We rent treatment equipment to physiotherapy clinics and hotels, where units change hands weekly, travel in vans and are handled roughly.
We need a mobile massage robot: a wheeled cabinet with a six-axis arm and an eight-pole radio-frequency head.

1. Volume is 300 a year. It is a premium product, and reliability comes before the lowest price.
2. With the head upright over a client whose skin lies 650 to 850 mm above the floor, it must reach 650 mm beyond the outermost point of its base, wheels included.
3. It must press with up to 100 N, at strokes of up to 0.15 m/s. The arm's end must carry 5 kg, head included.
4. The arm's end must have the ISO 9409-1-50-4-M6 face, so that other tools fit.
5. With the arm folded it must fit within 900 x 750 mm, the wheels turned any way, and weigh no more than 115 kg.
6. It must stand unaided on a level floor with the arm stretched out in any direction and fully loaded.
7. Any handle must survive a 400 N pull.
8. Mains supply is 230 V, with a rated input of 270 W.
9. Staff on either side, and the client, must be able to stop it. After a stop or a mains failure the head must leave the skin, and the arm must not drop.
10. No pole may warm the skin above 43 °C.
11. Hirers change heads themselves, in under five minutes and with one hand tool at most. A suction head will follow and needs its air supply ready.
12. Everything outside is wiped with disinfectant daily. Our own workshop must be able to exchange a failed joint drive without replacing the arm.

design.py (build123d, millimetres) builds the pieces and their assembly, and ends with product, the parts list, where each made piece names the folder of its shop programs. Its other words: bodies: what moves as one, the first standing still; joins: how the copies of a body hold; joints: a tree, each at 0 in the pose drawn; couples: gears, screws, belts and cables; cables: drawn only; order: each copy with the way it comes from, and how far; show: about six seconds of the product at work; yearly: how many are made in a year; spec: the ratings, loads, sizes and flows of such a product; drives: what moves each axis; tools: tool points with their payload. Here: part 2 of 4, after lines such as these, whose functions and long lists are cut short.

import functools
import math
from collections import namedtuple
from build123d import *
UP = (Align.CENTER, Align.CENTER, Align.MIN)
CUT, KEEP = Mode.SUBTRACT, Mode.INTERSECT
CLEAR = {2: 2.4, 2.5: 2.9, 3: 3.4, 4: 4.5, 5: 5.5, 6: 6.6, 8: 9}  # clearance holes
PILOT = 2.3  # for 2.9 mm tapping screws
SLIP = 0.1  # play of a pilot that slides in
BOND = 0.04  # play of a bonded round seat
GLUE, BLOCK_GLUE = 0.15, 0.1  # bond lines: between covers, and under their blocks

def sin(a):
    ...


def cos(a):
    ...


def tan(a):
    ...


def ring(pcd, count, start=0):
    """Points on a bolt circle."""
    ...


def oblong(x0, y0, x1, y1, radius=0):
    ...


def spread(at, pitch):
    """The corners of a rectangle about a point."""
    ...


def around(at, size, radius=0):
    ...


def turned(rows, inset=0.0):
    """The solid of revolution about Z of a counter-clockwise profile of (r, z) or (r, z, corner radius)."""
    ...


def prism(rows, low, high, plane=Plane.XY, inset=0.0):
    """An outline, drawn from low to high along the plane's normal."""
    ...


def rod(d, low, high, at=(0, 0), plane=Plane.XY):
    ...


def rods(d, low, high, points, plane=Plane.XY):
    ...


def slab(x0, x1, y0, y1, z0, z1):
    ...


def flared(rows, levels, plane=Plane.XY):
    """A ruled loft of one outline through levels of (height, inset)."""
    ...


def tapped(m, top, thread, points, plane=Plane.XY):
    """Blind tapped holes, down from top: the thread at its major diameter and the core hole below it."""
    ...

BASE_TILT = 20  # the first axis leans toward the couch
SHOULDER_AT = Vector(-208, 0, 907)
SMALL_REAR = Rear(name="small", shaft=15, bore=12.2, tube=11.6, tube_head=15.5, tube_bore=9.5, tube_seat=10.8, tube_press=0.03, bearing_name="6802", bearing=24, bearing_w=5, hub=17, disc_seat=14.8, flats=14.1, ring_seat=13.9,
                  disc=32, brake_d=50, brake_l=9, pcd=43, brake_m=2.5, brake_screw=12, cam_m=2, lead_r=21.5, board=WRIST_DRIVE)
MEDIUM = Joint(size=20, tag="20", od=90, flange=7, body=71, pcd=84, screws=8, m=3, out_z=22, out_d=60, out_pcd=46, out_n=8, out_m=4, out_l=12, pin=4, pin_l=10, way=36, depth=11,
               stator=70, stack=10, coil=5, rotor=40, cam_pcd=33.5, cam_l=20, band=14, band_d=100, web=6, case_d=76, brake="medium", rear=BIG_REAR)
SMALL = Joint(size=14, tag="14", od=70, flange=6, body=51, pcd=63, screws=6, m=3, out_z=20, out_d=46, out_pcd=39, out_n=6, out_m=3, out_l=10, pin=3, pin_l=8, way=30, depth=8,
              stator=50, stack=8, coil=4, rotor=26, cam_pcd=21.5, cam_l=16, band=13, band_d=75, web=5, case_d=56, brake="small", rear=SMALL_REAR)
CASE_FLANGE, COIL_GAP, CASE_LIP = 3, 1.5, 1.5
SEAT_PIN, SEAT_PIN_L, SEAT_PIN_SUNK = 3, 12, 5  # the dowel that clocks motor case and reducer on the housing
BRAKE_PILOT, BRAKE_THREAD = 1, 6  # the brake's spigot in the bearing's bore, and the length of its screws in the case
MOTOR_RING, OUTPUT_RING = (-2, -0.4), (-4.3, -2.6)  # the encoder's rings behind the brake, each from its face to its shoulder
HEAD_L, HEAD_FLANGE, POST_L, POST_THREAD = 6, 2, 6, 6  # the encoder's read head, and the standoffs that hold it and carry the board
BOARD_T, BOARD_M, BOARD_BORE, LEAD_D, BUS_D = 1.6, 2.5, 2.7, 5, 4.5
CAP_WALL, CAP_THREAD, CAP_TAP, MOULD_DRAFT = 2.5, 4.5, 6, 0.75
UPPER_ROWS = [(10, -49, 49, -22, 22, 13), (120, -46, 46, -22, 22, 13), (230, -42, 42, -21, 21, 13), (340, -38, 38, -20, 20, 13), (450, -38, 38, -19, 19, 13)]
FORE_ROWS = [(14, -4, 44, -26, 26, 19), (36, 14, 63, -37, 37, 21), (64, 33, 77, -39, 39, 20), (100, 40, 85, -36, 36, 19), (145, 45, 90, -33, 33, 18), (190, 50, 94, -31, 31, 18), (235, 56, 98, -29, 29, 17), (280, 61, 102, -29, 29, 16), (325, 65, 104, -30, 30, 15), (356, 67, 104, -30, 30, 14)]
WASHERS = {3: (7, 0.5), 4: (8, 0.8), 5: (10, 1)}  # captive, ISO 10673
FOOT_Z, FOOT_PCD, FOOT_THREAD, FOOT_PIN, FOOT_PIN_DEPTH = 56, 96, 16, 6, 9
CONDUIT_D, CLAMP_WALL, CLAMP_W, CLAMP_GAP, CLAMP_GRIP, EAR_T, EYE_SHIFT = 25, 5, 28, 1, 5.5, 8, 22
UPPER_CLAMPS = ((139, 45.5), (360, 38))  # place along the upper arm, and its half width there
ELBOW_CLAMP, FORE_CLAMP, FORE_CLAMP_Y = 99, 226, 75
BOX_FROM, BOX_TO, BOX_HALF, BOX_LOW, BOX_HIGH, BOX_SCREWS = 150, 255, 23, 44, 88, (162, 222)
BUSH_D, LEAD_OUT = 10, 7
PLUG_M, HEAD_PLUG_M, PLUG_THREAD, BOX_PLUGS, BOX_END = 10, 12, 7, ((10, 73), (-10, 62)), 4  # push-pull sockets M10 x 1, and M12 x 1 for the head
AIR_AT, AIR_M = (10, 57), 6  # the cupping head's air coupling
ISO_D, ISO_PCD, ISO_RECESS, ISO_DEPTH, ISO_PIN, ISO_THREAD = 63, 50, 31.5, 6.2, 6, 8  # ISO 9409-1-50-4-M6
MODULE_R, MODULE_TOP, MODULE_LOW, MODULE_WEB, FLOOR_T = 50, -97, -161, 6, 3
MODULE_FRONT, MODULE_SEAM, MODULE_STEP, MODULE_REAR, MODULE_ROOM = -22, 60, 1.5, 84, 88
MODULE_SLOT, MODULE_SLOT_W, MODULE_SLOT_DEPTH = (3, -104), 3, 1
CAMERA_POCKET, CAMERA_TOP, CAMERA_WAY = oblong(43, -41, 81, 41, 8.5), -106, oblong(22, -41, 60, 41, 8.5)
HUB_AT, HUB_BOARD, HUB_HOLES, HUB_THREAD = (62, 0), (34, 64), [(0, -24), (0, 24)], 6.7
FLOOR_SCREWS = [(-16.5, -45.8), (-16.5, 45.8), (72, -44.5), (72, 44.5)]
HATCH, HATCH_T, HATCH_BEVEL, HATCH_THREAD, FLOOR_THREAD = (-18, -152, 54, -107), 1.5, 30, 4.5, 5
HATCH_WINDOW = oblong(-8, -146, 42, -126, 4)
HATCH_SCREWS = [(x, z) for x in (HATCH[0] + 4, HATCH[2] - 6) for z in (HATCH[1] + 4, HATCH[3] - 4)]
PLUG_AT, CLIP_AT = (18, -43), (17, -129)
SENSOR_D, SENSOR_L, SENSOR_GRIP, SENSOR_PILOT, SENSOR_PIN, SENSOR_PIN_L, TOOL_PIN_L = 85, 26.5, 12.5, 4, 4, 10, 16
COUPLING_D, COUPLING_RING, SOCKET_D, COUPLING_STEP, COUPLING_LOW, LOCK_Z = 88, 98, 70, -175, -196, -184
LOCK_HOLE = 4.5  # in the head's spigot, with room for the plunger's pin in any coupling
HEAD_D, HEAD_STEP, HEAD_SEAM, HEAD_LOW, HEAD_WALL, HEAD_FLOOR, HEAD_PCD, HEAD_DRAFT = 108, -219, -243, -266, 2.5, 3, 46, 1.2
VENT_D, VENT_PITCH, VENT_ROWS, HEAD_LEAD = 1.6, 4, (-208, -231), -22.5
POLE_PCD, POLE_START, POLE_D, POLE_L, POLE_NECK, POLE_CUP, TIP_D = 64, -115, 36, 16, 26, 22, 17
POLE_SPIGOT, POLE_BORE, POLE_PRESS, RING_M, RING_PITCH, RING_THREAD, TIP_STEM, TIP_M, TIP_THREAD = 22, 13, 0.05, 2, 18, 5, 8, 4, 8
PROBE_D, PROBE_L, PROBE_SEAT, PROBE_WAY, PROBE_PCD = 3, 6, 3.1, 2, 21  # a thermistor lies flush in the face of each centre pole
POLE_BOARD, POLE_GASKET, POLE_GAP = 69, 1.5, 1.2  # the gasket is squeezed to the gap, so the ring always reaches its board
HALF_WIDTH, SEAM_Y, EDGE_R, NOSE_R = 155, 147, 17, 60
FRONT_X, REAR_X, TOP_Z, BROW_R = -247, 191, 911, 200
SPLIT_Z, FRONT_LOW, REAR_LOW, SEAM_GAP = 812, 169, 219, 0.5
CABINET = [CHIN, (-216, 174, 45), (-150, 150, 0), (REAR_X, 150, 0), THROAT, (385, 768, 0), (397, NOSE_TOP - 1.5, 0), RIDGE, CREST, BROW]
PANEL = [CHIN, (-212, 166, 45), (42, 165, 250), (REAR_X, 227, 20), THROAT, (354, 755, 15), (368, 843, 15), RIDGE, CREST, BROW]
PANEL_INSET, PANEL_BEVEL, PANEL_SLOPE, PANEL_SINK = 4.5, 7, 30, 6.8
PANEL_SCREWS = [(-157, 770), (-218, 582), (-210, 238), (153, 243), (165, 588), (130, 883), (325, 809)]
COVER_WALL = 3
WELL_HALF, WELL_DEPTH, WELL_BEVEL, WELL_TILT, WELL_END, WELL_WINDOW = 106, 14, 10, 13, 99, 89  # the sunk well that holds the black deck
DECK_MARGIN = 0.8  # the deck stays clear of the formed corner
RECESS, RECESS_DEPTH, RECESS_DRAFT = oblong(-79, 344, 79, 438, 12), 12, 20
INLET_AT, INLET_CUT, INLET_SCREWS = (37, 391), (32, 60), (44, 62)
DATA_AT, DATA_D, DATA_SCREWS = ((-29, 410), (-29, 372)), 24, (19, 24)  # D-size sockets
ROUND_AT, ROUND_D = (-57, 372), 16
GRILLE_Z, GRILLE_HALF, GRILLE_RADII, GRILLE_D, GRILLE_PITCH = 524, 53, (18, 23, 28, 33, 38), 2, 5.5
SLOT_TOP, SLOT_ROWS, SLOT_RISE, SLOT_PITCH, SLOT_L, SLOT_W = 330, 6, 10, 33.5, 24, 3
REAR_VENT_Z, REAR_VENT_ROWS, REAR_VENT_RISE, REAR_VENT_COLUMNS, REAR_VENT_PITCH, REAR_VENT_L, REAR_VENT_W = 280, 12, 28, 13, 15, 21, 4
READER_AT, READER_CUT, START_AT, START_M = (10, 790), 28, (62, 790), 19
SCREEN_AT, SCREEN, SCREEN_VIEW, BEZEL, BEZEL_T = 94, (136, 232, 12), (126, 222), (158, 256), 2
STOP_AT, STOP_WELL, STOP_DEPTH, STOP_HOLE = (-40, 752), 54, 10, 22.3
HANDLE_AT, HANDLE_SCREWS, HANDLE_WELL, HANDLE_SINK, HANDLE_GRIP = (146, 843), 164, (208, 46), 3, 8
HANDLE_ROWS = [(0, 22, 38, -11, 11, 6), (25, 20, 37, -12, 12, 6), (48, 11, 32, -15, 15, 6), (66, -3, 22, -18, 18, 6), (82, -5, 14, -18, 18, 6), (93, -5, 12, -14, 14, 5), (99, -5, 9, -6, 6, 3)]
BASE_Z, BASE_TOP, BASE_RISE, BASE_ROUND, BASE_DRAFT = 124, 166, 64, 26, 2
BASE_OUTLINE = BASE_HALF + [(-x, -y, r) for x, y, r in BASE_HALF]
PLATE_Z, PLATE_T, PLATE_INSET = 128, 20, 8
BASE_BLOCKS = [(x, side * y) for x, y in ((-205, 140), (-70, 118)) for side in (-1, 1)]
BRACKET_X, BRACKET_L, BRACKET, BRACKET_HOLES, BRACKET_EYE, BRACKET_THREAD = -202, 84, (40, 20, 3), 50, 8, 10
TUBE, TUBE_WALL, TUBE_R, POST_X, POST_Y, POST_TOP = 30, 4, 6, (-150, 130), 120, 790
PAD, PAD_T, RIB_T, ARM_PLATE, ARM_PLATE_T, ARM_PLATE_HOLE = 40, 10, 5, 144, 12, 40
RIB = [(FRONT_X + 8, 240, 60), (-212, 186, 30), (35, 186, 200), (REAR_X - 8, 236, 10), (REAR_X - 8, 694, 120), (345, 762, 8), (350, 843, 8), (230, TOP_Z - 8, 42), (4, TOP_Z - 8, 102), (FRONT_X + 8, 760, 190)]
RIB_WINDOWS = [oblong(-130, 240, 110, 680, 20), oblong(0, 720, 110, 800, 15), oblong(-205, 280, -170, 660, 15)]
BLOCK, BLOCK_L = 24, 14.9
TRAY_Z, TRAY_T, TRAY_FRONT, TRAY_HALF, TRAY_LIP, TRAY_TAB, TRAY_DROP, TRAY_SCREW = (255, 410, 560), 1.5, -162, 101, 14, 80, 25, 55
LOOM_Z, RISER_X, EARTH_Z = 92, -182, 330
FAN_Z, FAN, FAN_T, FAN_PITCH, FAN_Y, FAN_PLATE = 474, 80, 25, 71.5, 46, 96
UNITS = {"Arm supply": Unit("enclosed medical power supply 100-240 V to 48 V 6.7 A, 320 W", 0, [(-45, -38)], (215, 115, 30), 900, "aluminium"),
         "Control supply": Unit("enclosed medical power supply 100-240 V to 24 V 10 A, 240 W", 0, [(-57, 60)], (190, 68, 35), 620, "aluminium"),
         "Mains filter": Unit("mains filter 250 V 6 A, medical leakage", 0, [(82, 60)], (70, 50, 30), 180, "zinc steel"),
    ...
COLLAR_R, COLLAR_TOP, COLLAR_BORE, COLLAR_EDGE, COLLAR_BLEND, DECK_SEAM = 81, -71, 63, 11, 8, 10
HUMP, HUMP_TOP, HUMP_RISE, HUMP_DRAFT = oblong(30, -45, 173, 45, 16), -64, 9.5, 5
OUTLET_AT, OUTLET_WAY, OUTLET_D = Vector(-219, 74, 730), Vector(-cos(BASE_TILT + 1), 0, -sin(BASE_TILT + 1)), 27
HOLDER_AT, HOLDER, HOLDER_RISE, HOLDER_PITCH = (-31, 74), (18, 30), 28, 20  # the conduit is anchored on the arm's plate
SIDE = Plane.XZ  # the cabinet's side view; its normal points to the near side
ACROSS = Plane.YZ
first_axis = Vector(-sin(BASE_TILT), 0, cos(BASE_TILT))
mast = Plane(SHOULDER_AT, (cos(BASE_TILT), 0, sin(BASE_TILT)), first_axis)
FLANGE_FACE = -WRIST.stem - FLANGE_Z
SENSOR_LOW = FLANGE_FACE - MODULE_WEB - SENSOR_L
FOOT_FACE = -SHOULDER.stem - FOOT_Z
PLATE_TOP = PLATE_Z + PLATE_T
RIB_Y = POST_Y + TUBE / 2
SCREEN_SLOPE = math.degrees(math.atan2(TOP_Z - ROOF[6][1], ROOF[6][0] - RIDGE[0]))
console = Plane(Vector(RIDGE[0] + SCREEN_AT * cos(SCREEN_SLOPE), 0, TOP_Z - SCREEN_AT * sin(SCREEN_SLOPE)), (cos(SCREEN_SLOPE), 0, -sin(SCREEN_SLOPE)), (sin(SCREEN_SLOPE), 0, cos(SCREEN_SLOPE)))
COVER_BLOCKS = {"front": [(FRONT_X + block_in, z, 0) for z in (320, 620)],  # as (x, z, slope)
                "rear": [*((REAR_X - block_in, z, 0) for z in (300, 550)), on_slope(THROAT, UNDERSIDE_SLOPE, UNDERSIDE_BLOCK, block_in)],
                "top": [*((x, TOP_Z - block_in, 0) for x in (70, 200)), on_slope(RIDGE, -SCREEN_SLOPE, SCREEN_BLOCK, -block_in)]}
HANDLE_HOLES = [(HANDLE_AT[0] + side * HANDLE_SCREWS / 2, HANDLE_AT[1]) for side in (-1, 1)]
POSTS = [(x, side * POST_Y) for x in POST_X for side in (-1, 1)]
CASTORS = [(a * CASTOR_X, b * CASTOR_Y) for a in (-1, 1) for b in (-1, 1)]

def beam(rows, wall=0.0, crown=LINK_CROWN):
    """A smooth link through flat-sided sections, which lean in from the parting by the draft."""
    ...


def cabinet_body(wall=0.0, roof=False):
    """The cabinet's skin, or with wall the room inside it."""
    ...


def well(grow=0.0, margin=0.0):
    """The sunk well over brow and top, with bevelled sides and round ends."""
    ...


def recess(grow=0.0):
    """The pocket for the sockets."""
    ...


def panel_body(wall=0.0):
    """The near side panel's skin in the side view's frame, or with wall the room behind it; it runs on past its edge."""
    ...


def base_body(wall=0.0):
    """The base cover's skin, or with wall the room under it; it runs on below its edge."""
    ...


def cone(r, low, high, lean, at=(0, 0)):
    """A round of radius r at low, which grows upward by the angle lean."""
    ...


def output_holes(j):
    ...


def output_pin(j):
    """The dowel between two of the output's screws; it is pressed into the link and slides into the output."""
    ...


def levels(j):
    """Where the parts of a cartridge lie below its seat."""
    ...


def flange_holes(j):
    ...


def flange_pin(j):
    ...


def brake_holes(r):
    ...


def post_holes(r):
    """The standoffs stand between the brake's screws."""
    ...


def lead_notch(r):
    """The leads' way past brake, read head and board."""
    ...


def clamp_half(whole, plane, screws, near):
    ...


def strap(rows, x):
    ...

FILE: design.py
def eye_at(half):
    """The conduit's place beside a limb of that half width."""
    return half + (9 if half == MEDIUM.band_d / 2 else 3) + CONDUIT_D / 2, EYE_SHIFT


def clamp_screws(x, half):
    return [(x, -half - CLAMP_WALL - 10), (x, half + CLAMP_WALL - 0.5)]


def with_eye(strap_, x, half):
    """A strap with an ear on one side and the conduit's eye on the other."""
    x0, x1 = x - CLAMP_W / 2, x + CLAMP_W / 2
    with BuildPart() as clamp:
        add(strap_)
        add(prism([(x0, -half - CLAMP_WALL - 19, 7), (x1, -half - CLAMP_WALL - 19, 7), (x1, -half - 2.5), (x0, -half - 2.5)], -EAR_T, EAR_T))
        add(prism(oblong(half + 1, -EAR_T - 3, half + CLAMP_WALL + 5, EYE_SHIFT, 3), x0, x1, ACROSS))
        add(rod(CONDUIT_D + 8, x0, x1, eye_at(half), ACROSS).cut(slab(x0, x1, 0, half + 0.5, -99, 99)))
        add(rod(CONDUIT_D + 1, x0, x1, eye_at(half), ACROSS), mode=CUT)
    return clamp.part


@functools.cache
def upper_clamp(k):
    x, half = UPPER_CLAMPS[k]
    return with_eye(strap(UPPER_ROWS, x), x, half)


def make_lower_clamp_near():
    return clamp_half(upper_clamp(0), Plane.XY, clamp_screws(*UPPER_CLAMPS[0]), True)


def make_lower_clamp_far():
    return clamp_half(upper_clamp(0), Plane.XY, clamp_screws(*UPPER_CLAMPS[0]), False)


def make_upper_clamp_near():
    return clamp_half(upper_clamp(1), Plane.XY, clamp_screws(*UPPER_CLAMPS[1]), True)


def make_upper_clamp_far():
    return clamp_half(upper_clamp(1), Plane.XY, clamp_screws(*UPPER_CLAMPS[1]), False)


@functools.cache
def elbow_clamp():
    r = MEDIUM.band_d / 2
    return with_eye(ACROSS.location * turned(oblong(r, ELBOW_CLAMP - CLAMP_W / 2, r + CLAMP_WALL, ELBOW_CLAMP + CLAMP_W / 2)), ELBOW_CLAMP, r)


def make_elbow_clamp_near():
    return clamp_half(elbow_clamp(), Plane.XY, clamp_screws(ELBOW_CLAMP, MEDIUM.band_d / 2), True)


def make_elbow_clamp_far():
    return clamp_half(elbow_clamp(), Plane.XY, clamp_screws(ELBOW_CLAMP, MEDIUM.band_d / 2), False)


box_plane = Plane((0, FORE_CLAMP_Y, 0), (1, 0, 0), (0, -1, 0))
BOX_HOLES = [(FORE_CLAMP, -44), *((x, BOX_LOW + 7) for x in BOX_SCREWS)]
BOX_CONDUIT = BOX_HIGH - 18


@functools.cache
def junction_box():
    """The box in which the conduit ends, on its strap round the forearm."""
    y, x0, x1 = FORE_CLAMP_Y, FORE_CLAMP - CLAMP_W / 2, FORE_CLAMP + CLAMP_W / 2
    section = [(y - BOX_HALF + 5, BOX_LOW, 5), (y + BOX_HALF - 5, BOX_LOW, 5), (y + BOX_HALF, BOX_LOW + 12, 10), (y + BOX_HALF, BOX_HIGH, 14), (y - BOX_HALF, BOX_HIGH, 14), (y - BOX_HALF, BOX_LOW + 12, 10)]
    with BuildPart() as box:
        add(prism(section, BOX_FROM, BOX_TO, ACROSS))
        chamfer(box.faces().filter_by(Axis.X).edges(), 2)
        add(prism(section, BOX_FROM + BOX_END, BOX_TO - BOX_END, ACROSS, CAP_WALL).cut(*rods(10, -40, 40, BOX_HOLES[1:], box_plane)), mode=CUT)
        add(strap(FORE_ROWS, FORE_CLAMP))
        add(prism([(x0, 32.5), (x1, 32.5), (x1 + 8, BOX_LOW + 1), (x0 - 26, BOX_LOW + 1), (x0 - 16, 36)], -EAR_T - 4, EAR_T + 4, box_plane))
        add(prism([(x0, -53, 7), (x1, -53, 7), (x1, -32.5), (x0, -32.5)], -EAR_T, EAR_T, box_plane))
        add(rod(CONDUIT_D + 0.2, BOX_FROM, BOX_FROM + BOX_END, (y, BOX_CONDUIT), ACROSS), mode=CUT)  # the halves close on the conduit
        add([rod(m + 0.3, BOX_TO - BOX_END, BOX_TO, (y + dy, z), ACROSS) for m, (dy, z) in zip((PLUG_M, HEAD_PLUG_M), BOX_PLUGS)], mode=CUT)
        add(rod(AIR_M + 0.3, BOX_TO - BOX_END, BOX_TO, (y + AIR_AT[0], AIR_AT[1]), ACROSS), mode=CUT)
    return box.part


def make_box_near():
    return clamp_half(junction_box(), box_plane, BOX_HOLES, True)


def make_box_far():
    return clamp_half(junction_box(), box_plane, BOX_HOLES, False)


# ---- Tool module, coupling and head
MODULE_ARC, MODULE_COVE = 58, 8.5  # a cove between the round front and the box
MODULE_HALF = [(MODULE_REAR, MODULE_R - MODULE_STEP, 10), (MODULE_SEAM + 2 * MODULE_STEP, MODULE_R - MODULE_STEP, MODULE_COVE), (MODULE_SEAM, MODULE_R, 0),
               (MODULE_FRONT, MODULE_R, 0), (MODULE_FRONT, (MODULE_R + MODULE_FRONT * cos(MODULE_ARC)) / sin(MODULE_ARC), MODULE_COVE), (-MODULE_R, MODULE_R * tan(MODULE_ARC / 2), MODULE_R)]
MODULE_PLAN = MODULE_HALF + [(x, -y, r) for x, y, r in MODULE_HALF[::-1]]
WINDOW_DEPTH = 22
MODULE_PIN, COUPLING_PIN = (0, -ISO_PCD / 2), ring(ISO_PCD, 1, 22.5)[0]
HUB_POSTS = [(HUB_AT[0] + x, HUB_AT[1] - y) for x, y in HUB_HOLES]
MODULE_CLEAR, MODULE_CLEAR_Z = SMALL.band_d + 3, FLANGE_FACE + 9
DEPTH_EYE, THERMAL_EYE = (65, -12), (65, 29)
CAMERA_SCREWS = {"Depth camera": [(65, -36), (65, 12)], "Thermal camera": [(56.5, 29), (73.5, 29)]}
FLOOR_WINDOW, THERMAL_WINDOW = oblong(58, -31, 72, 7, 4), 9
BELOW = Plane((0, 0, 0), (1, 0, 0), (0, 0, -1))


def make_module():
    web, (x, z) = FLANGE_FACE - MODULE_WEB, MODULE_SLOT
    with BuildPart() as module:
        add(prism(MODULE_PLAN, MODULE_LOW, MODULE_TOP))
        add([rod(MODULE_CLEAR, MODULE_CLEAR_Z, MODULE_TOP), rod(ISO_D, FLANGE_FACE, MODULE_TOP), rod(ISO_RECESS, MODULE_LOW, MODULE_TOP)], mode=CUT)
        add([rod(MODULE_ROOM, MODULE_LOW, web), prism(CAMERA_POCKET, MODULE_LOW, CAMERA_TOP), prism(CAMERA_WAY, MODULE_LOW, web)], mode=CUT)
        add([*rods(CLEAR[6], MODULE_LOW, MODULE_TOP, ring(ISO_PCD, 4, 45)), rod(ISO_PIN + SLIP, MODULE_LOW, MODULE_TOP, MODULE_PIN)], mode=CUT)
        add(prism(HATCH_WINDOW, MODULE_R - WINDOW_DEPTH, MODULE_R, SIDE), mode=CUT)
        extrude(slots([(x, MODULE_TOP)], 2 * (MODULE_TOP - z), MODULE_SLOT_W, SIDE.offset(MODULE_R), 90), -MODULE_SLOT_DEPTH, mode=CUT)
        add([*tapped(PLUG_M, MODULE_TOP, PLUG_THREAD + 2, [PLUG_AT]), rod(LEAD_OUT, HATCH_WINDOW[2][1] - 1, MODULE_TOP, PLUG_AT)], mode=CUT)
        add(tapped(2.5, MODULE_R, HATCH_THREAD, HATCH_SCREWS, SIDE), mode=CUT)
        add(tapped(2.5, -MODULE_LOW, FLOOR_THREAD, FLOOR_SCREWS, BELOW) + tapped(BOARD_M, -CAMERA_TOP, HUB_THREAD, HUB_POSTS, BELOW), mode=CUT)
    return module.part


def make_hub_board():
    with BuildPart() as board:
        add(prism(around((0, 0), HUB_BOARD, 3), 0, BOARD_T))
        with Locations(*HUB_HOLES):
            Hole(BOARD_BORE / 2)
    return board.part


def make_module_floor():
    low = MODULE_LOW - FLOOR_T
    with BuildPart() as floor:
        add(prism(MODULE_PLAN, low, MODULE_LOW))
        add([rod(SOCKET_D + 3, low, MODULE_LOW), prism(FLOOR_WINDOW, low, MODULE_LOW), rod(THERMAL_WINDOW, low, MODULE_LOW, THERMAL_EYE)], mode=CUT)
        add(rods(CLEAR[2.5], low, MODULE_LOW, FLOOR_SCREWS + sum(CAMERA_SCREWS.values(), [])), mode=CUT)
    return floor.part


HATCH_PANEL = oblong(HATCH[0] + 7, HATCH[1] + 5, HATCH[2] - 9, HATCH[3] - 5, 4)
HATCH_LAND = 0.3  # under the bevel


def make_hatch():
    with BuildPart() as hatch:
        add(prism(oblong(*HATCH, 3), 0, HATCH_T))
        add(flared(HATCH_PANEL, [(HATCH_T, 0), (HATCH_T + HATCH_LAND, 0), (2 * HATCH_T, (HATCH_T - HATCH_LAND) / tan(HATCH_BEVEL))]))
        add(rods(CLEAR[2.5], 0, HATCH_T, HATCH_SCREWS), mode=CUT)
    return hatch.part


COUPLING_WEB = SENSOR_LOW - 10
COUPLING_OUT = [(COUPLING_D - 1, COUPLING_LOW), (COUPLING_D, COUPLING_LOW + 0.5), (COUPLING_D, COUPLING_STEP), (COUPLING_RING - 4, COUPLING_STEP), (COUPLING_RING, COUPLING_STEP + 2), (COUPLING_RING, MODULE_LOW - FLOOR_T - 2),
                (SOCKET_D, MODULE_LOW - FLOOR_T - 2), (SOCKET_D, SENSOR_LOW), (ISO_RECESS - BOND, SENSOR_LOW), (ISO_RECESS - BOND, SENSOR_LOW + 2.5), (ISO_RECESS - 1, SENSOR_LOW + 3)]
COUPLING_IN = [(SOCKET_D + 2, COUPLING_LOW), (SOCKET_D, COUPLING_LOW + 1), (SOCKET_D, COUPLING_STEP - 1), (ISO_D, COUPLING_STEP - 1), (ISO_D, COUPLING_WEB), (20, COUPLING_WEB), (20, SENSOR_LOW + 3)]
GRUB_Z = COUPLING_LOW + 4


def between(outside, inside):
    """A turned ring from two runs of (diameter, z), both from its lower end up."""
    return turned([(d / 2, *rest) for d, *rest in outside + inside[::-1]])


def make_coupling():
    with BuildPart() as coupling:
        add(between(COUPLING_OUT, COUPLING_IN))
        add([*rods(CLEAR[6], COUPLING_WEB, SENSOR_LOW, ring(ISO_PCD, 4)), rod(SENSOR_PIN, COUPLING_WEB, SENSOR_LOW, COUPLING_PIN)], mode=CUT)
        add([rod(6, 30, 50, (0, LOCK_Z), SIDE), rod(3, 30, 50, (0, GRUB_Z), SIDE)], mode=CUT)
    return coupling.part


HEAD_TOP = COUPLING_LOW - 0.5
SPIGOT_OUT = [(SOCKET_D - SLIP, HEAD_TOP), (SOCKET_D - SLIP, COUPLING_STEP - 2), (SOCKET_D - 2, COUPLING_STEP - 1)]
SPIGOT_IN = [(20, HEAD_TOP), (20, HEAD_TOP + 3), (SOCKET_D - 12, HEAD_TOP + 3), (SOCKET_D - 12, COUPLING_STEP - 1)]


def make_head_spigot():
    with BuildPart() as spigot:
        add(between(SPIGOT_OUT, SPIGOT_IN))
        add(rods(3.2, HEAD_TOP, HEAD_TOP + 3, HEAD_SCREWS), mode=CUT)
        add(rod(LOCK_HOLE, 25, 50, (0, LOCK_Z), SIDE), mode=CUT)
    return spigot.part


def head_shell(wall=0.0):
    r, neck, lean = HEAD_D / 2 - wall, COUPLING_D / 2 - wall, tan(HEAD_DRAFT)
    low, step_, top = HEAD_LOW + HEAD_FLOOR * wall / HEAD_WALL, HEAD_STEP - wall, HEAD_TOP - wall
    return turned([(0, low), (r - 2.5, low, 4 - wall), (r - 8 * lean, HEAD_SEAM - 8, 60), (r, HEAD_SEAM), (r - (step_ - HEAD_SEAM) * lean, step_, 4 - wall), (neck, step_, 1 + wall), (neck - (top - step_) * lean, top), (0, top)])


lead_plane = Plane((0, 0, VENT_ROWS[0] - 2), (0, 0, 1), (cos(HEAD_LEAD), sin(HEAD_LEAD), 0))
HEAD_SCREWS, HEAD_BOSS, LIP_R, LIP_L = ring(HEAD_PCD, 4, 45), 9, HEAD_D / 2 - HEAD_WALL / 2, 2.8


def vents():
    """Eight blocks of holes round the neck and eight diamonds round the body; each hole runs the way that its slide draws."""
    block = [(u, v) for u in (-2, 0, 2) for v in (-1, 0, 1)] + [(u, v) for u in (-1, 1) for v in (-0.5, 0.5)]
    diamond = [(u, v) for u in range(-2, 3) for v in range(-2, 3) if abs(u) + abs(v) <= 2]
    holes = [rod(BUSH_D, COUPLING_D / 2 - 6, HEAD_D / 2 + 5, plane=lead_plane)]
    for a in range(0, 360, 45):
        slide = HEAD_LEAD + 90 * round((a - HEAD_LEAD) / 90)
        for z, r, cluster in zip(VENT_ROWS, (COUPLING_D / 2, HEAD_D / 2), (block, diamond)):
            for u, v in cluster:
                off = a - slide + math.degrees(VENT_PITCH * u / r)
                holes.append(Rot(0, 0, slide) * rod(VENT_D, r * cos(off) - 5, HEAD_D / 2 + 5, (r * sin(off), z + VENT_PITCH * v), ACROSS))
    return holes


def head_top_shell():
    with BuildPart() as shell:
        add(head_shell())
        add([head_shell(HEAD_WALL), rod(2 * LIP_R + GLUE, HEAD_SEAM, HEAD_SEAM + LIP_L + 0.2), rod(20, HEAD_TOP - 4, HEAD_TOP)], mode=CUT)
        split(bisect_by=Plane.XY.offset(HEAD_SEAM))
        add([cone(2.9, HEAD_TOP - HEAD_BOSS - 1.5, HEAD_TOP - 1, HEAD_DRAFT, p) for p in HEAD_SCREWS])
        add(rods(PILOT, HEAD_TOP - HEAD_BOSS, HEAD_TOP, HEAD_SCREWS), mode=CUT)
    return shell.part


def make_head_top():
    with BuildPart() as shell:
        add(head_top_shell())
        add(vents(), mode=CUT)
    return shell.part


POLES = ring(POLE_PCD, 4, POLE_START)


def scalloped(wall=0.0):
    """The head's shell with a hollow for a finger between each two poles."""
    return head_shell(wall).cut(*(Solid.make_sphere(28 + wall, Plane((x, y, HEAD_LOW - 11))) for x, y in ring(HEAD_D + 22, 4, POLE_START + 45)))


def make_head_bottom():
    with BuildPart() as shell:
        add(scalloped())
        split(bisect_by=Plane.XY.offset(HEAD_SEAM), keep=Keep.BOTTOM)
        add(rod(2 * LIP_R - GLUE, HEAD_SEAM, HEAD_SEAM + LIP_L))
        add([scalloped(HEAD_WALL) & rod(HEAD_D, HEAD_LOW, HEAD_SEAM), cone(HEAD_D / 2 - HEAD_WALL, HEAD_SEAM, HEAD_STEP, HEAD_DRAFT)], mode=CUT)
        add(rods(POLE_SPIGOT + 0.4, HEAD_LOW, HEAD_LOW + HEAD_FLOOR, POLES), mode=CUT)
    return shell.part


# A pair of poles: z = 0 under the head's floor. Ring and centre pole each reach the board, and are screwed to it on their own
RING_OUT = [(POLE_D - 10, -POLE_L), (POLE_D, 5 - POLE_L, 5), (POLE_D, -7), (POLE_D - 2, -6), (POLE_NECK, -6), (POLE_NECK, -POLE_GAP), (POLE_SPIGOT, -POLE_GAP), (POLE_SPIGOT, HEAD_FLOOR)]
RING_IN = [(POLE_CUP, -POLE_L), (POLE_CUP, 5 - POLE_L), (POLE_BORE, 5 - POLE_L), (POLE_BORE, HEAD_FLOOR)]
SLEEVE_OUT = [(POLE_CUP - 0.1, 1 - POLE_L), (POLE_CUP - 0.1, 5 - POLE_L), (POLE_BORE + POLE_PRESS, 5 - POLE_L), (POLE_BORE + POLE_PRESS, HEAD_FLOOR - 0.8), (POLE_BORE - 0.6, HEAD_FLOOR - 0.3)]
SLEEVE_IN = [(TIP_D + 0.1, 1 - POLE_L), (TIP_D + 0.1, 3.2 - POLE_L), (TIP_STEM - POLE_PRESS, 3.2 - POLE_L), (TIP_STEM - POLE_PRESS, HEAD_FLOOR - 0.3)]
TIP_OUT = [(TIP_D - 8, -2 - POLE_L), (TIP_D, 2 - POLE_L, 4), (TIP_D, 3 - POLE_L), (TIP_STEM, 3 - POLE_L), (TIP_STEM, HEAD_FLOOR - 0.3), (TIP_STEM - 0.4, HEAD_FLOOR)]
TIP_FACE = TIP_OUT[0][1]
RING_HOLES = ring(RING_PITCH, 2, 90)
RING_LEAN, RING_WAY = 22, 1.6  # a ring pole's thermistor leans, so that its lead comes up inside the spigot
RING_TURNS = 0, -25, 0, 0  # the second pole's outermost point can meet the shoulder's cap
RING_PROBE = Plane((15.2, 0, 1 - POLE_L), (0, 1, 0), (-sin(RING_LEAN), 0, cos(RING_LEAN)))  # on the side away from the head's centre


def rounded_end(run):
    """A run that starts with a quarter round, as the corners of a polygon."""
    (_, low), (d, _, radius), *rest = run
    return [(d, low, radius), *rest]


def make_ring_pole():
    with BuildPart() as pole:
        add(between(rounded_end(RING_OUT), RING_IN))
        add(tapped(RING_M, HEAD_FLOOR, RING_THREAD, RING_HOLES), mode=CUT)
        add([rod(PROBE_SEAT, -2, PROBE_L, plane=RING_PROBE), rod(RING_WAY, 0, 22, plane=RING_PROBE)], mode=CUT)
    return pole.part


def make_pole_sleeve():
    with BuildPart() as sleeve:
        add(between(SLEEVE_OUT, SLEEVE_IN))
    return sleeve.part


def make_centre_pole():
    with BuildPart() as pole:
        add(between(rounded_end(TIP_OUT), [(PROBE_SEAT, TIP_FACE), (PROBE_SEAT, TIP_FACE + PROBE_L), (PROBE_WAY, TIP_FACE + PROBE_L), (PROBE_WAY, HEAD_FLOOR)]))
        add(tapped(TIP_M, HEAD_FLOOR, TIP_THREAD, [(0, 0)]), mode=CUT)
    return pole.part


POLE_BOARD_HOLES, PROBE_PADS = ring(POLE_PCD, 4, 45), ring(PROBE_PCD, 4, 45)
POLE_FRAMES = [Rot(0, 0, a) * Pos(POLE_PCD / 2, 0) * Rot(0, 0, turn) for a, turn in zip(range(45, 360, 90), RING_TURNS)]
POLE_BOARD_SCREWS = [tuple((frame * Pos(*p)).position)[:2] for frame in POLE_FRAMES for p in RING_HOLES]
RF_PAD, RETURN_PAD = (27, 0), (-30, 6)
LEAD_RISE = (HEAD_FLOOR + BOARD_T / 2 - RING_PROBE.origin.Z) / cos(RING_LEAN)
LEAD_HOLES = [tuple((frame * RING_PROBE.location * Pos(0, 0, LEAD_RISE)).position)[:2] for frame in POLE_FRAMES]  # for the ring poles' thermistors


def make_pole_board():
    half = POLE_BOARD / 2
    with BuildPart() as board:
        add(prism(oblong(-half, -half, half, half, 12), 0, BOARD_T))
        add(rods(TIP_M + 0.3, 0, BOARD_T, POLE_BOARD_HOLES) + rods(RING_M + 0.2, 0, BOARD_T, POLE_BOARD_SCREWS) + rods(2.4, 0, BOARD_T, LEAD_HOLES), mode=CUT)
    return board.part

# ---- Covers of the cabinet, vacuum formed and routed
def grille():
    """Holes in five ovals, one inside the other."""
    holes = []
    for r in GRILLE_RADII:
        along, round_ = round(2 * GRILLE_HALF / GRILLE_PITCH), round(math.pi * r / GRILLE_PITCH)
        half = [(GRILLE_HALF * (2 * k / along - 1), -r) for k in range(along)] + [(GRILLE_HALF + r * sin(180 * k / round_), -r * cos(180 * k / round_)) for k in range(round_)]
        holes += [(side * y, GRILLE_Z + side * z) for side in (1, -1) for y, z in half]
    return holes


SLOTS = [(SLOT_PITCH * (k - (4 + row % 2) / 2), SLOT_TOP - row * SLOT_RISE) for row in range(SLOT_ROWS) for k in range(5 + row % 2)]
REAR_VENTS = [(REAR_VENT_PITCH * (k - (REAR_VENT_COLUMNS - 1) / 2), REAR_VENT_Z + row * REAR_VENT_RISE) for row in range(REAR_VENT_ROWS) for k in range(REAR_VENT_COLUMNS)]
SOCKET_SCREWS = spread(INLET_AT, INLET_SCREWS) + [p for at in DATA_AT for p in spread(at, DATA_SCREWS)[:2]]
SOCKET_X = FRONT_X + RECESS_DEPTH
FRONT_WINDOW = [(-WELL_WINDOW, 625, WELL_WINDOW - 1), (WELL_WINDOW, 625, WELL_WINDOW - 1), (WELL_WINDOW, 900), (-WELL_WINDOW, 900)]
TOP_WINDOW = [(-300, -WELL_WINDOW), (WELL_END + WELL_WINDOW - 1, -WELL_WINDOW, WELL_WINDOW - 1), (WELL_END + WELL_WINDOW - 1, WELL_WINDOW, WELL_WINDOW - 1), (-300, WELL_WINDOW)]
SCREEN_WINDOW = around((console.origin.X - 1.5, 0), ((SCREEN[0] + 8) * cos(SCREEN_SLOPE) + 3, SCREEN[1] + 8), 10)


def slots(points, length, width, plane, angle=0):
    with BuildSketch(plane) as sketch:
        with Locations(*points):
            SlotOverall(length, width, rotation=angle)
    return sketch.sketch


def skin(wall=0.0, roof=False):
    """The cabinet with its well and its socket recess."""
    return cabinet_body(wall, roof).cut(well(wall), recess(wall))


def make_front_cover():
    with BuildPart() as cover:
        add(skin() & slab(FRONT_X - 1, 0, -SEAM_Y, SEAM_Y, FRONT_LOW, SPLIT_Z - SEAM_GAP))
        add(skin(COVER_WALL), mode=CUT)
        add(prism(FRONT_WINDOW, FRONT_X - 1, 0, ACROSS), mode=CUT)
        floor = ACROSS.offset(SOCKET_X)
        add([prism(around(INLET_AT, INLET_CUT, 3), -1, 5, floor), *rods(DATA_D, -1, 5, DATA_AT, floor), rod(ROUND_D, -1, 5, ROUND_AT, floor), *rods(CLEAR[3], -1, 5, SOCKET_SCREWS, floor)], mode=CUT)
        add(rods(GRILLE_D, FRONT_X - 1, FRONT_X + 5, grille(), ACROSS), mode=CUT)
        extrude(slots(SLOTS, SLOT_L, SLOT_W, ACROSS.offset(FRONT_X - 1)), 6, mode=CUT)
    return cover.part


def make_top_cover():
    with BuildPart() as cover:
        add(skin(0, True) & slab(-300, 500, -SEAM_Y, SEAM_Y, SPLIT_Z, 1000))
        add(skin(COVER_WALL, True), mode=CUT)
        add([prism(TOP_WINDOW, 700, 1000), prism(SCREEN_WINDOW, 700, 1000)], mode=CUT)
    return cover.part


def on_nose(y, z):
    """A plane on the console's end, its normal pointing out."""
    (x0, z0, _), (x1, z1, _) = CABINET[5:7]
    return Plane((x0 + (x1 - x0) * (z - z0) / (z1 - z0), y, z), (0, 1, 0), (z1 - z0, 0, x0 - x1))


def make_rear_cover():
    with BuildPart() as cover:
        add(cabinet_body() & slab(100, 500, -SEAM_Y, SEAM_Y, REAR_LOW, SPLIT_Z - SEAM_GAP))
        add(cabinet_body(COVER_WALL), mode=CUT)
        add([prism(around(READER_AT, (READER_CUT, READER_CUT), 3), 370, 500, ACROSS), rod(START_M + 0.2, -COVER_WALL - 1, 1, plane=on_nose(*START_AT))], mode=CUT)
        extrude(slots(REAR_VENTS, REAR_VENT_L, REAR_VENT_W, ACROSS.offset(REAR_X - 5), 90), 6, mode=CUT)
    return cover.part


@functools.cache
def make_near_panel():
    """It lies in the side view's frame."""
    with BuildPart() as panel:
        add(panel_body() & prism(PANEL, 100, 200, inset=PANEL_INSET))
        add(panel_body(COVER_WALL), mode=CUT)
        add([rod(STOP_HOLE, 100, 200, STOP_AT), *rods(CLEAR[5], 100, 200, HANDLE_HOLES)], mode=CUT)
        with Locations(*((x, z, HALF_WIDTH) for x, z in PANEL_SCREWS)):
            CounterSinkHole(CLEAR[3] / 2, PANEL_SINK / 2, counter_sink_angle=90)
    return panel.part


def make_far_panel():
    with BuildPart() as panel:
        add(mirror(make_near_panel(), Plane.YZ, mode=Mode.PRIVATE))
    return panel.part


POST_WINDOWS = [around(p, (PAD + 4, PAD + 4), 3) for p in POSTS]


def make_base_cover():
    with BuildPart() as cover:
        add(base_body())
        add(base_body(COVER_WALL), mode=CUT)
        split(bisect_by=Plane.XY.offset(BASE_Z))
        add([prism(window, BASE_Z, 300) for window in POST_WINDOWS], mode=CUT)
    return cover.part


def raised(wall=0.0):
    """The collar round the arm's foot and the hump behind it."""
    r, top = COLLAR_R - wall, COLLAR_TOP - wall
    collar = turned([(0, -220), (r + 4, -220), (r, top, COLLAR_EDGE - wall), (0, top)])
    hump = flared(HUMP, [(HUMP_TOP - 80, wall - 80 * tan(HUMP_DRAFT)), (HUMP_TOP + 10, wall + 10 * tan(HUMP_DRAFT))])
    hump = hump.split(Plane((HUMP[1][0], 0, HUMP_TOP), z_dir=(-sin(HUMP_RISE), 0, cos(HUMP_RISE))).offset(-wall), Keep.BOTTOM)
    hump = hump.fillet(10 - wall, hump.faces().sort_by(Axis.Z)[-1].edges())
    return [mast.location * collar, mast.location * hump]


def deck_level(wall=0.0):
    """All that lies under the deck's face."""
    return prism(CABINET, -130, 130, SIDE, WELL_DEPTH - GLUE - COVER_WALL + wall)


@functools.cache
def deck_body(wall=0.0):
    """The same with collar and hump, each blended into the face."""
    level, blends = deck_level(wall), []
    for body in raised(wall):
        both = level.fuse(body).solid()
        blends.append(both.fillet(COLLAR_BLEND + wall, [edge for edge in both.edges() if max(part.shell().distance_to(edge @ 0.5) for part in (level, body)) < 0.01]))
    return blends[0].fuse(blends[1])


outlet = Plane(OUTLET_AT, z_dir=OUTLET_WAY)


@functools.cache
def deck():
    """The black deck that lies in the well."""
    with BuildPart() as cover:
        add([well(COVER_WALL / 2, DECK_MARGIN + (COVER_WALL / 2 + GLUE) * math.hypot(1, WELL_BEVEL / WELL_DEPTH)), *(body.cut(deck_level(COVER_WALL + 1)) for body in raised(-1))])
        add(deck_body(), mode=KEEP)
        add([deck_body(COVER_WALL), rod(2 * COLLAR_BORE, -220, 0, plane=mast), rod(OUTLET_D, -25, 20, plane=outlet)], mode=CUT)
    return cover.part


deck_split = Plane(SHOULDER_AT + mast.x_dir * DECK_SEAM, first_axis, mast.x_dir)


def make_front_deck():
    with BuildPart() as half:
        add(deck())
        split(bisect_by=deck_split.offset(-SEAM_GAP), keep=Keep.BOTTOM)
    return half.part


def make_rear_deck():
    with BuildPart() as half:
        add(deck())
        split(bisect_by=deck_split)
    return half.part


BEZEL_EDGE, BEZEL_WINDOW = around((0, 0), BEZEL, 18), around((0, 0), SCREEN_VIEW, 3)


def make_bezel():
    with BuildPart() as bezel:
        add(prism(BEZEL_EDGE, 0, BEZEL_T))
        add(prism(BEZEL_WINDOW, 0, BEZEL_T), mode=CUT)
    return bezel.part


def handle_body():
    return beam([(-x, *rest) for x, *rest in HANDLE_ROWS[:0:-1]] + HANDLE_ROWS, crown=0)


def make_handle():
    """Its feet stand on y = 0."""
    feet = Plane((0, 0, 0), (1, 0, 0), (0, 1, 0))
    holes = [(side * HANDLE_SCREWS / 2, 0) for side in (-1, 1)]
    with BuildPart() as handle:
        add(handle_body())
        split(bisect_by=feet)
        add(rods(CLEAR[5], 0, 40, holes, feet) + rods(10, HANDLE_GRIP, 40, holes, feet), mode=CUT)
    return handle.part


def make_cover_block():
    with BuildPart() as block:
        Box(BLOCK, BLOCK, BLOCK_L, align=UP)
        Hole(PILOT / 2)
    return block.part


# ---- Base plate and frame
BRACKET_SCREWS = [(BRACKET_X + 26, side * 25) for side in (-1, 1)]
BRACKET_EYES = [(BRACKET[1] / 2 + 1, side * BRACKET_HOLES / 2) for side in (-1, 1)]


def make_base_plate():
    with BuildPart() as plate:
        add(prism(BASE_OUTLINE, 0, PLATE_T, inset=PLATE_INSET))
        add(rods(12, 0, PLATE_T, CASTORS) + rods(CLEAR[8], 0, PLATE_T, POSTS), mode=CUT)
        add(rods(CLEAR[3], 0, PLATE_T, BASE_BLOCKS), mode=CUT)
        add(tapped(5, 0, BRACKET_THREAD, BRACKET_SCREWS, BELOW), mode=CUT)
    return plate.part


def make_bracket():
    """A length of angle, its heel on the z axis."""
    foot, drop, wall = BRACKET
    with BuildPart() as bracket:
        add(prism([(0, 0), (foot, 0), (foot, wall), (wall, wall), (wall, drop), (0, drop)], -BRACKET_L / 2, BRACKET_L / 2))
        add(rods(CLEAR[5], -wall, 0, [(x - BRACKET_X, y) for x, y in BRACKET_SCREWS], SIDE), mode=CUT)
        add(rods(BRACKET_EYE, 0, wall, BRACKET_EYES, ACROSS), mode=CUT)
    return bracket.part


def square_tube(length):
    section = around((0, 0), (TUBE, TUBE), TUBE_R)
    with BuildPart() as tube:
        add(prism(section, 0, length))
        add(prism(section, 0, length, inset=TUBE_WALL), mode=CUT)
    return tube.part


POST_Z = PLATE_TOP + PAD_T
under_plate = mast.offset(FOOT_FACE - ARM_PLATE_T)
FRONT_POST = under_plate.origin.Z + (POST_X[0] - under_plate.origin.X) * tan(BASE_TILT) - POST_Z
FAN_SCREWS = [FAN_Z + side * 30 for side in (-1, 1)]


def make_front_post():
    with BuildPart() as post:
        add(square_tube(FRONT_POST + TUBE))
        split(bisect_by=Plane((0, 0, FRONT_POST), z_dir=first_axis), keep=Keep.BOTTOM)
        add(rod(4, -TUBE, 0, (0, EARTH_Z - POST_Z), ACROSS), mode=CUT)
    return post.part


def make_rear_post():
    with BuildPart() as post:
        add(square_tube(POST_TOP - POST_Z))
        add(rods(4, 0, TUBE, [(0, z - POST_Z) for z in FAN_SCREWS], ACROSS), mode=CUT)
    return post.part


RAIL_L = 2 * POST_Y - TUBE


def make_rail():
    with BuildPart() as rail:
        add(square_tube(RAIL_L))
        add(rods(4, 0, TUBE, [(0, RAIL_L / 2 + side * TRAY_SCREW) for side in (-1, 1)], ACROSS), mode=CUT)
    return rail.part


def make_post_pad():
    with BuildPart() as pad:
        add(prism(around((0, 0), (PAD, PAD), 3), 0, PAD_T))
        Hole(8 / 2)
    return pad.part


RIB_BLOCKS = [(x, z) for blocks in COVER_BLOCKS.values() for x, z, _ in blocks]
RIB_STOP = STOP_WELL - 8


def make_side_rib():
    with BuildPart() as rib:
        add(prism(RIB, 0, RIB_T))
        add([*(prism(window, 0, RIB_T) for window in RIB_WINDOWS), rod(RIB_STOP, 0, RIB_T, STOP_AT)], mode=CUT)
        add(rods(CLEAR[3], 0, RIB_T, RIB_BLOCKS) + rods(3, 0, RIB_T, PANEL_SCREWS) + rods(5, 0, RIB_T, HANDLE_HOLES), mode=CUT)
    return rib.part


ARM_PLATE_EDGE = around((0, 0), (ARM_PLATE, 2 * RIB_Y), 2)
HOLDER_HOLES = ring(HOLDER_PITCH, 2, 90)
HOLDER_SCREWS = [(HOLDER_AT[0] + x, HOLDER_AT[1] + y) for x, y in HOLDER_HOLES]


def make_arm_plate():
    with BuildPart() as plate:
        add(prism(ARM_PLATE_EDGE, 0, ARM_PLATE_T))
        Hole(ARM_PLATE_HOLE / 2)
        add(rods(CLEAR[8], 0, ARM_PLATE_T, ring(FOOT_PCD, 4, 45)) + rods(FOOT_PIN, 0, ARM_PLATE_T, ring(FOOT_PCD, 2)) + rods(CLEAR[4], 0, ARM_PLATE_T, HOLDER_SCREWS), mode=CUT)
    return plate.part


TRAY_REAR = POST_X[1] + TUBE / 2
TRAY_WIDE = TRAY_REAR - 22


def unit_screws(u, at=(0, 0)):
    """Four screws hold a heavy unit and two a light one."""
    return spread(at, (0.6 * u.size[0], u.size[1] - 20))[:4 if u.grams > 1000 else 2]


def tray_screws(level):
    return [p for u in UNITS.values() if u.tray == level for at in u.places for p in unit_screws(u, at)]


def tray(level):
    """z = 0 on the rails; a lip along each side and a tab down behind the rear rail."""
    t, half, rear = TRAY_T, TRAY_HALF, TRAY_REAR
    channel = [(-half, 0, 2 * t), (half, 0, 2 * t), (half, TRAY_LIP), (half - t, TRAY_LIP), (half - t, t, t), (t - half, t, t), (t - half, TRAY_LIP), (-half, TRAY_LIP)]
    tab = [(TRAY_WIDE, 0), (rear, 0, t), (rear, -TRAY_DROP), (rear + t, -TRAY_DROP), (rear + t, t, 2 * t), (TRAY_WIDE, t)]
    with BuildPart() as shelf:
        add([prism(channel, TRAY_FRONT, TRAY_WIDE, ACROSS), prism(tab, -TRAY_TAB, TRAY_TAB, SIDE)])
        add(rods(CLEAR[4], 0, t, tray_screws(level)), mode=CUT)
        add(rods(CLEAR[4], rear, rear + t, [(side * TRAY_SCREW, -TUBE / 2) for side in (-1, 1)], ACROSS), mode=CUT)
    return shelf.part


def make_supply_tray():
    return tray(0)


def make_control_tray():
    return tray(1)


def make_computer_tray():
    return tray(2)


FANS = [(side * FAN_Y, 0) for side in (-1, 1)]
FAN_PLATE_EDGE = around((0, 0), (2 * RIB_Y - 4, FAN_PLATE), 4)
FAN_PLATE_HOLES = [(side * POST_Y, z - FAN_Z) for side in (-1, 1) for z in FAN_SCREWS] + [p for at in FANS for p in spread(at, (FAN_PITCH, FAN_PITCH))[:2]]


def make_fan_plate():
    with BuildPart() as plate:
        add(prism(FAN_PLATE_EDGE, 0, TRAY_T))
        add(rods(FAN - 4, 0, TRAY_T, FANS) + rods(CLEAR[4], 0, TRAY_T, FAN_PLATE_HOLES), mode=CUT)
    return plate.part


# ---- Standard parts and bought units, to their sizes
def screw(m, length, head, key, top):
    """A shank down from z = 0 under a head of (r, z) points, with a hexagon socket."""
    with BuildPart() as part:
        add(turned([(0, -length), (0.38 * m, -length), (m / 2, 0.12 * m - length), *head, (0, top)]))
        add(prism(ring(key / cos(30), 6), top - 0.4 * m, top), mode=CUT)
    return part.part


def make_cap_screw(m, length):
    r = {2: 3.8, 2.5: 4.5, 3: 5.5, 4: 7, 5: 8.5, 6: 10, 8: 13}[m] / 2
    return screw(m, length, [(m / 2, 0), (r, 0), (r, 0.9 * m), (r - 0.1 * m, m)], 0.8 * m, m)


def make_washer_screw(m, length):
    """A cap screw with a captive washer; z = 0 under the washer."""
    d, t = WASHERS[m]
    with BuildPart() as part:
        add(Pos(0, 0, t) * make_cap_screw(m, length))
        add(rod(d, 0, t))
    return part.part


def make_vented_screw():
    with BuildPart() as part:
        add(make_cap_screw(TIP_M, TIP_THREAD))
        Hole(1.3 / 2)
    return part.part


def make_standoff():
    """Its stud points down from z = 0."""
    with BuildPart() as post:
        add([prism(ring(5 / cos(30), 6), 0, POST_L), rod(BOARD_M, -POST_THREAD, 0)])
        add(rod(BOARD_M, 1.5, POST_L), mode=CUT)
    return post.part


def make_button_screw(m, length):
    r, high = 0.95 * m, 0.55 * m
    return screw(m, length, [(m / 2, 0), (r, 0), (r, 0.15 * high), (0.8 * r, 0.65 * high), (0.42 * r, high)], 0.62 * m, high)


def make_countersunk_screw(m, length):
    return screw(m, length, [(m / 2, -0.62 * m), (1.12 * m, 0)], 0.62 * m, 0)


def make_grub_screw(m, length):
    return screw(m, length, [(m / 2, 0)], 0.5 * m, 0)


def make_tapping_screw(d, length):
    with BuildPart() as part:
        add(turned([(0, -length), (0.3, -length), (d / 2, 0.8 * d - length), (d / 2, 0), (0.95 * d, 0), (0.95 * d, 1.4), (0.62 * d, 2.4), (0, 2.4)]))
        add([slab(-1.5, 1.5, -0.35, 0.35, 1.1, 2.4), slab(-0.35, 0.35, -1.5, 1.5, 1.1, 2.4)], mode=CUT)
    return part.part


def make_lock_nut():
    with BuildPart() as nut:
        add([prism(ring(5.5 / cos(30), 6), 0, 2.4), rod(5.2, 2.4, 4)])
        Hole(3 / 2)
    return nut.part


def sleeve(bore, d, low, high):
    with BuildPart() as part:
        add(turned(oblong(bore / 2, low, d / 2, high)))
    return part.part


def make_dowel(d, length):
    with BuildPart() as pin:
        Cylinder(d / 2, length, align=UP)
        chamfer(pin.edges().filter_by(GeomType.CIRCLE), d / 10)
    return pin.part


OUTPUT_LOW, CAM_THREAD, ROLLER_GAP = 8.3, 7, 0.45


def make_reducer_housing(j):
    cam, out, top = j.rotor / 2 + 3 + ROLLER_GAP, j.out_d / 2 + ROLLER_GAP, j.out_z - 3
    with BuildPart() as case:
        add(turned([(cam, -j.depth), (j.body / 2 - 0.6, -j.depth), (j.body / 2, 0.6 - j.depth), (j.body / 2, CASE_FLANGE), (j.od / 2, CASE_FLANGE), (j.od / 2, CASE_FLANGE + j.flange),
                    (j.body / 2, CASE_FLANGE + j.flange), (j.body / 2, top), (out, top), (out, OUTPUT_LOW - 0.3), (cam, OUTPUT_LOW - 0.3)]))
        add([*rods(CLEAR[j.m], CASE_FLANGE, top, flange_holes(j)), rod(SEAT_PIN + BOND, CASE_FLANGE, top, flange_pin(j))], mode=CUT)
    return case.part


def output_thread(j):
    return j.out_l - j.web + 2


def make_reducer_output(j):
    """Its bore leaves the wave generator's end open."""
    bore, r = j.rear.tube_head / 2, j.out_d / 2
    with BuildPart() as disc:
        add(turned([(bore, OUTPUT_LOW), (r, OUTPUT_LOW), (r, j.out_z - 0.5), (r - 0.5, j.out_z), (bore + 1, j.out_z), (bore + 1, j.out_z - 2), (bore, j.out_z - 2)]))
        add([*rods(j.out_m, j.out_z - output_thread(j), j.out_z, output_holes(j)), rod(j.pin + BOND, j.out_z - j.pin_l / 2, j.out_z, output_pin(j))], mode=CUT)
    return disc.part


def make_wave_generator(j):
    bore, r = j.rear.bore / 2, j.rotor / 2 + 3
    with BuildPart() as cam:
        add(turned([(bore + 1.5, -j.depth), (r, -j.depth), (r, OUTPUT_LOW - 0.3), (bore, OUTPUT_LOW - 0.3), (bore, 2.5 - j.depth), (bore + 1.5, 2.5 - j.depth)]))
        add(rods(j.rear.cam_m, -j.depth, CAM_THREAD - j.depth, ring(j.cam_pcd, 4)), mode=CUT)
    return cam.part


def rotor_d(j):
    return j.rotor + 8


def make_stator(j):
    """The stack with its potted end windings."""
    z, bore, r = levels(j), rotor_d(j) / 2 + 0.5, j.stator / 2
    high, low = z.stack_top + j.coil, z.stack_low - j.coil
    with BuildPart() as stator:
        add(turned([(bore, z.stack_low), (bore + 0.6, z.stack_low), (bore + 0.6, low, 1.5), (r - 1.5, low, 1.5), (r - 1.5, z.stack_low), (r, z.stack_low), (r, z.stack_top), (r - 1.5, z.stack_top),
                    (r - 1.5, high, 1.5), (bore + 0.6, high, 1.5), (bore + 0.6, z.stack_top), (bore, z.stack_top)]))
    return stator.part


def make_rotor(j):
    z = levels(j)
    return sleeve(j.rotor, rotor_d(j), z.stack_low, z.stack_top)


def make_bearing_inner(r):
    return sleeve(r.shaft, r.shaft + 0.32 * (r.bearing - r.shaft), 0, r.bearing_w)


def make_bearing_outer(r):
    return sleeve(r.shaft + 0.32 * (r.bearing - r.shaft) + 0.1, r.bearing, 0, r.bearing_w)


DISC_TOP, DISC_T, BRAKE_TAP = -2.5, 2, 5.5


def brake_grip(r):
    """The steel under the head of a brake's screw."""
    return r.brake_screw - BRAKE_THREAD


def make_brake_body(r):
    """Flange, armature and coil body; z = 0 on the motor case, whose bearing's bore centres it."""
    bore, pilot, slot, high = r.bearing / 2 - 1.5, (r.bearing - BOND) / 2, r.disc / 2 + 0.5, BRAKE_PILOT - 0.1
    outside = (r.brake_d - BOND) / 2
    with BuildPart() as brake:
        add(turned([(bore, high), (bore, DISC_TOP + 0.1), (slot, DISC_TOP + 0.1), (slot, DISC_TOP - DISC_T - 0.1), (bore, DISC_TOP - DISC_T - 0.1), (bore, -r.brake_l),
                    (outside - 0.4, -r.brake_l), (outside, 0.4 - r.brake_l), (outside, 0), (pilot, 0), (pilot, high)]))
        add(rods(CLEAR[r.brake_m], -r.brake_l, 0, brake_holes(r)) + rods(2 * r.brake_m, -r.brake_l, -brake_grip(r), brake_holes(r)), mode=CUT)
        add([*rods(BOARD_M, -r.brake_l, BRAKE_TAP - r.brake_l, post_holes(r)), prism(lead_notch(r), -r.brake_l, 0)], mode=CUT)
    return brake.part


def make_brake_disc(r):
    hub, low, high = r.hub / 2 + 0.4, MOTOR_RING[1] + 0.1 - r.brake_l, BRAKE_PILOT - 0.4
    with BuildPart() as rotor:
        add(turned([(0, low), (hub, low), (hub, DISC_TOP - DISC_T), (r.disc / 2, DISC_TOP - DISC_T), (r.disc / 2, DISC_TOP), (hub, DISC_TOP), (hub, high), (0, high)]))
        add(rod(r.disc_seat, low, high) & slab(-r.shaft, r.shaft, -r.flats / 2, r.flats / 2, low, high), mode=CUT)
    return rotor.part


def make_encoder_head(r):
    """One read head for both rings; z = 0 on the brake, on whose rim its skirt is centred."""
    room, bore, skirt = r.shaft / 2 + 6, r.tube_bore / 2, r.brake_d / 2
    with BuildPart() as head:
        add(turned([(room, 0), (room, 1.2 - HEAD_L), (bore, 1.2 - HEAD_L), (bore, -HEAD_L), (room + 1.5, -HEAD_L), (room + 1.5, -HEAD_FLANGE), (skirt + 1.5, -HEAD_FLANGE), (skirt + 1.5, 2), (skirt, 2), (skirt, 0)]))
        add([*rods(BOARD_BORE, -HEAD_FLANGE, 0, post_holes(r)), prism(lead_notch(r), -HEAD_L, 2)], mode=CUT)
    return head.part


def make_motor_ring(r):
    return sleeve(r.ring_seat, r.shaft + 11, *MOTOR_RING)


def make_output_ring(r):
    return sleeve(r.tube_seat, r.tube + 9, *OUTPUT_RING)


def make_pole_gasket():
    return sleeve(POLE_SPIGOT, POLE_NECK, -POLE_GASKET, 0)


def make_skin_probe():
    with BuildPart() as probe:
        Cylinder(PROBE_D / 2, PROBE_L, align=UP)
    return probe.part


def make_lead_sleeve():
    return sleeve(LEAD_D - 0.8, LEAD_D + 0.1, 0, SMALL_REAR.bearing_w + CASE_LIP + BRAKE_PILOT)


LUG_T, LUG_L = 0.8, 16


def make_lock_washer():
    with BuildPart() as washer:
        add(sleeve(4.3, 8, 0, LUG_T))
        add(rods(1, 0, LUG_T, ring(8, 10)), mode=CUT)
    return washer.part


def make_earth_lug():
    """A ring tongue with its crimp barrel along x."""
    with BuildPart() as lug:
        add([rod(8, 0, LUG_T), slab(0, LUG_L, -1.5, 1.5, 0, LUG_T), rod(4.4, LUG_L - 7, LUG_L, (0, 2.2), ACROSS)])
        add([rod(4.3, 0, LUG_T), rod(3, LUG_L - 6, LUG_L, (0, 2.3), ACROSS)], mode=CUT)
    return lug.part


def make_force_sensor():
    """ISO 9409-1-50-4-M6 on both faces; z = 0 on the tool's side."""
    with BuildPart() as sensor:
        Cylinder(SENSOR_D / 2, SENSOR_L, align=UP)
        chamfer(sensor.edges().filter_by(GeomType.CIRCLE), 1)
        pilot, top = (ISO_RECESS - BOND) / 2, SENSOR_L + SENSOR_PILOT
        add(turned([(0, SENSOR_L), (pilot, SENSOR_L), (pilot, top - 0.5), (pilot - 0.5, top), (0, top)]))
        add([rod(20, 0, top), rod(ISO_RECESS, 0, 4), *rods(6, 0, 8, ring(ISO_PCD, 4))], mode=CUT)
        add([rod(ISO_PIN + BOND, SENSOR_L - 6, SENSOR_L, MODULE_PIN), rod(SENSOR_PIN + BOND, 0, 6, COUPLING_PIN)], mode=CUT)
        add(rods(CLEAR[6], 0, SENSOR_L, ring(ISO_PCD, 4, 45)) + rods(11, 0, SENSOR_L - SENSOR_GRIP, ring(ISO_PCD, 4, 45)), mode=CUT)
    return sensor.part


def camera(name, at, size, lenses):
    with BuildPart() as case:
        add(prism(around(at, size[:2], 4), 0, size[2]))
        add(rods(2.5, 0, 5, CAMERA_SCREWS[name]) + rods(7, 0, 1, lenses), mode=CUT)
    return case.part


def make_depth_camera():
    return camera("Depth camera", DEPTH_EYE, (25, 56, 23), [(DEPTH_EYE[0], DEPTH_EYE[1] + k * 13) for k in (-1, 0, 1)])


def make_thermal_camera():
    return camera("Thermal camera", THERMAL_EYE, (24, 20, 18), [THERMAL_EYE])


def make_lock_pin():
    """A sprung index plunger, 3.5 deep in the spigot with a stroke of 4; z = 0 on the coupling's outside."""
    with BuildPart() as pin:
        add(turned([(0, -12.5), (1.7, -12.5), (2, -12.2), (2, -8.5), (3, -8.5), (3, 0), (4.5, 0), (4.5, 2), (5.5, 2), (5.5, 7, 2), (0, 7)]))
    return pin.part


def boot(start):
    """The ribbed outside of a strain relief, from that level to its tip."""
    ribs = [(r, z + dz) for z in (5, 8, 11) for r, dz in ((7, 0), (5.5, 0), (5.5, 1.2), (7, 1.2))]
    return [(7, start), *ribs, (7, 14), (5.5, 20), (LEAD_OUT / 2 + 0.1, 20)]
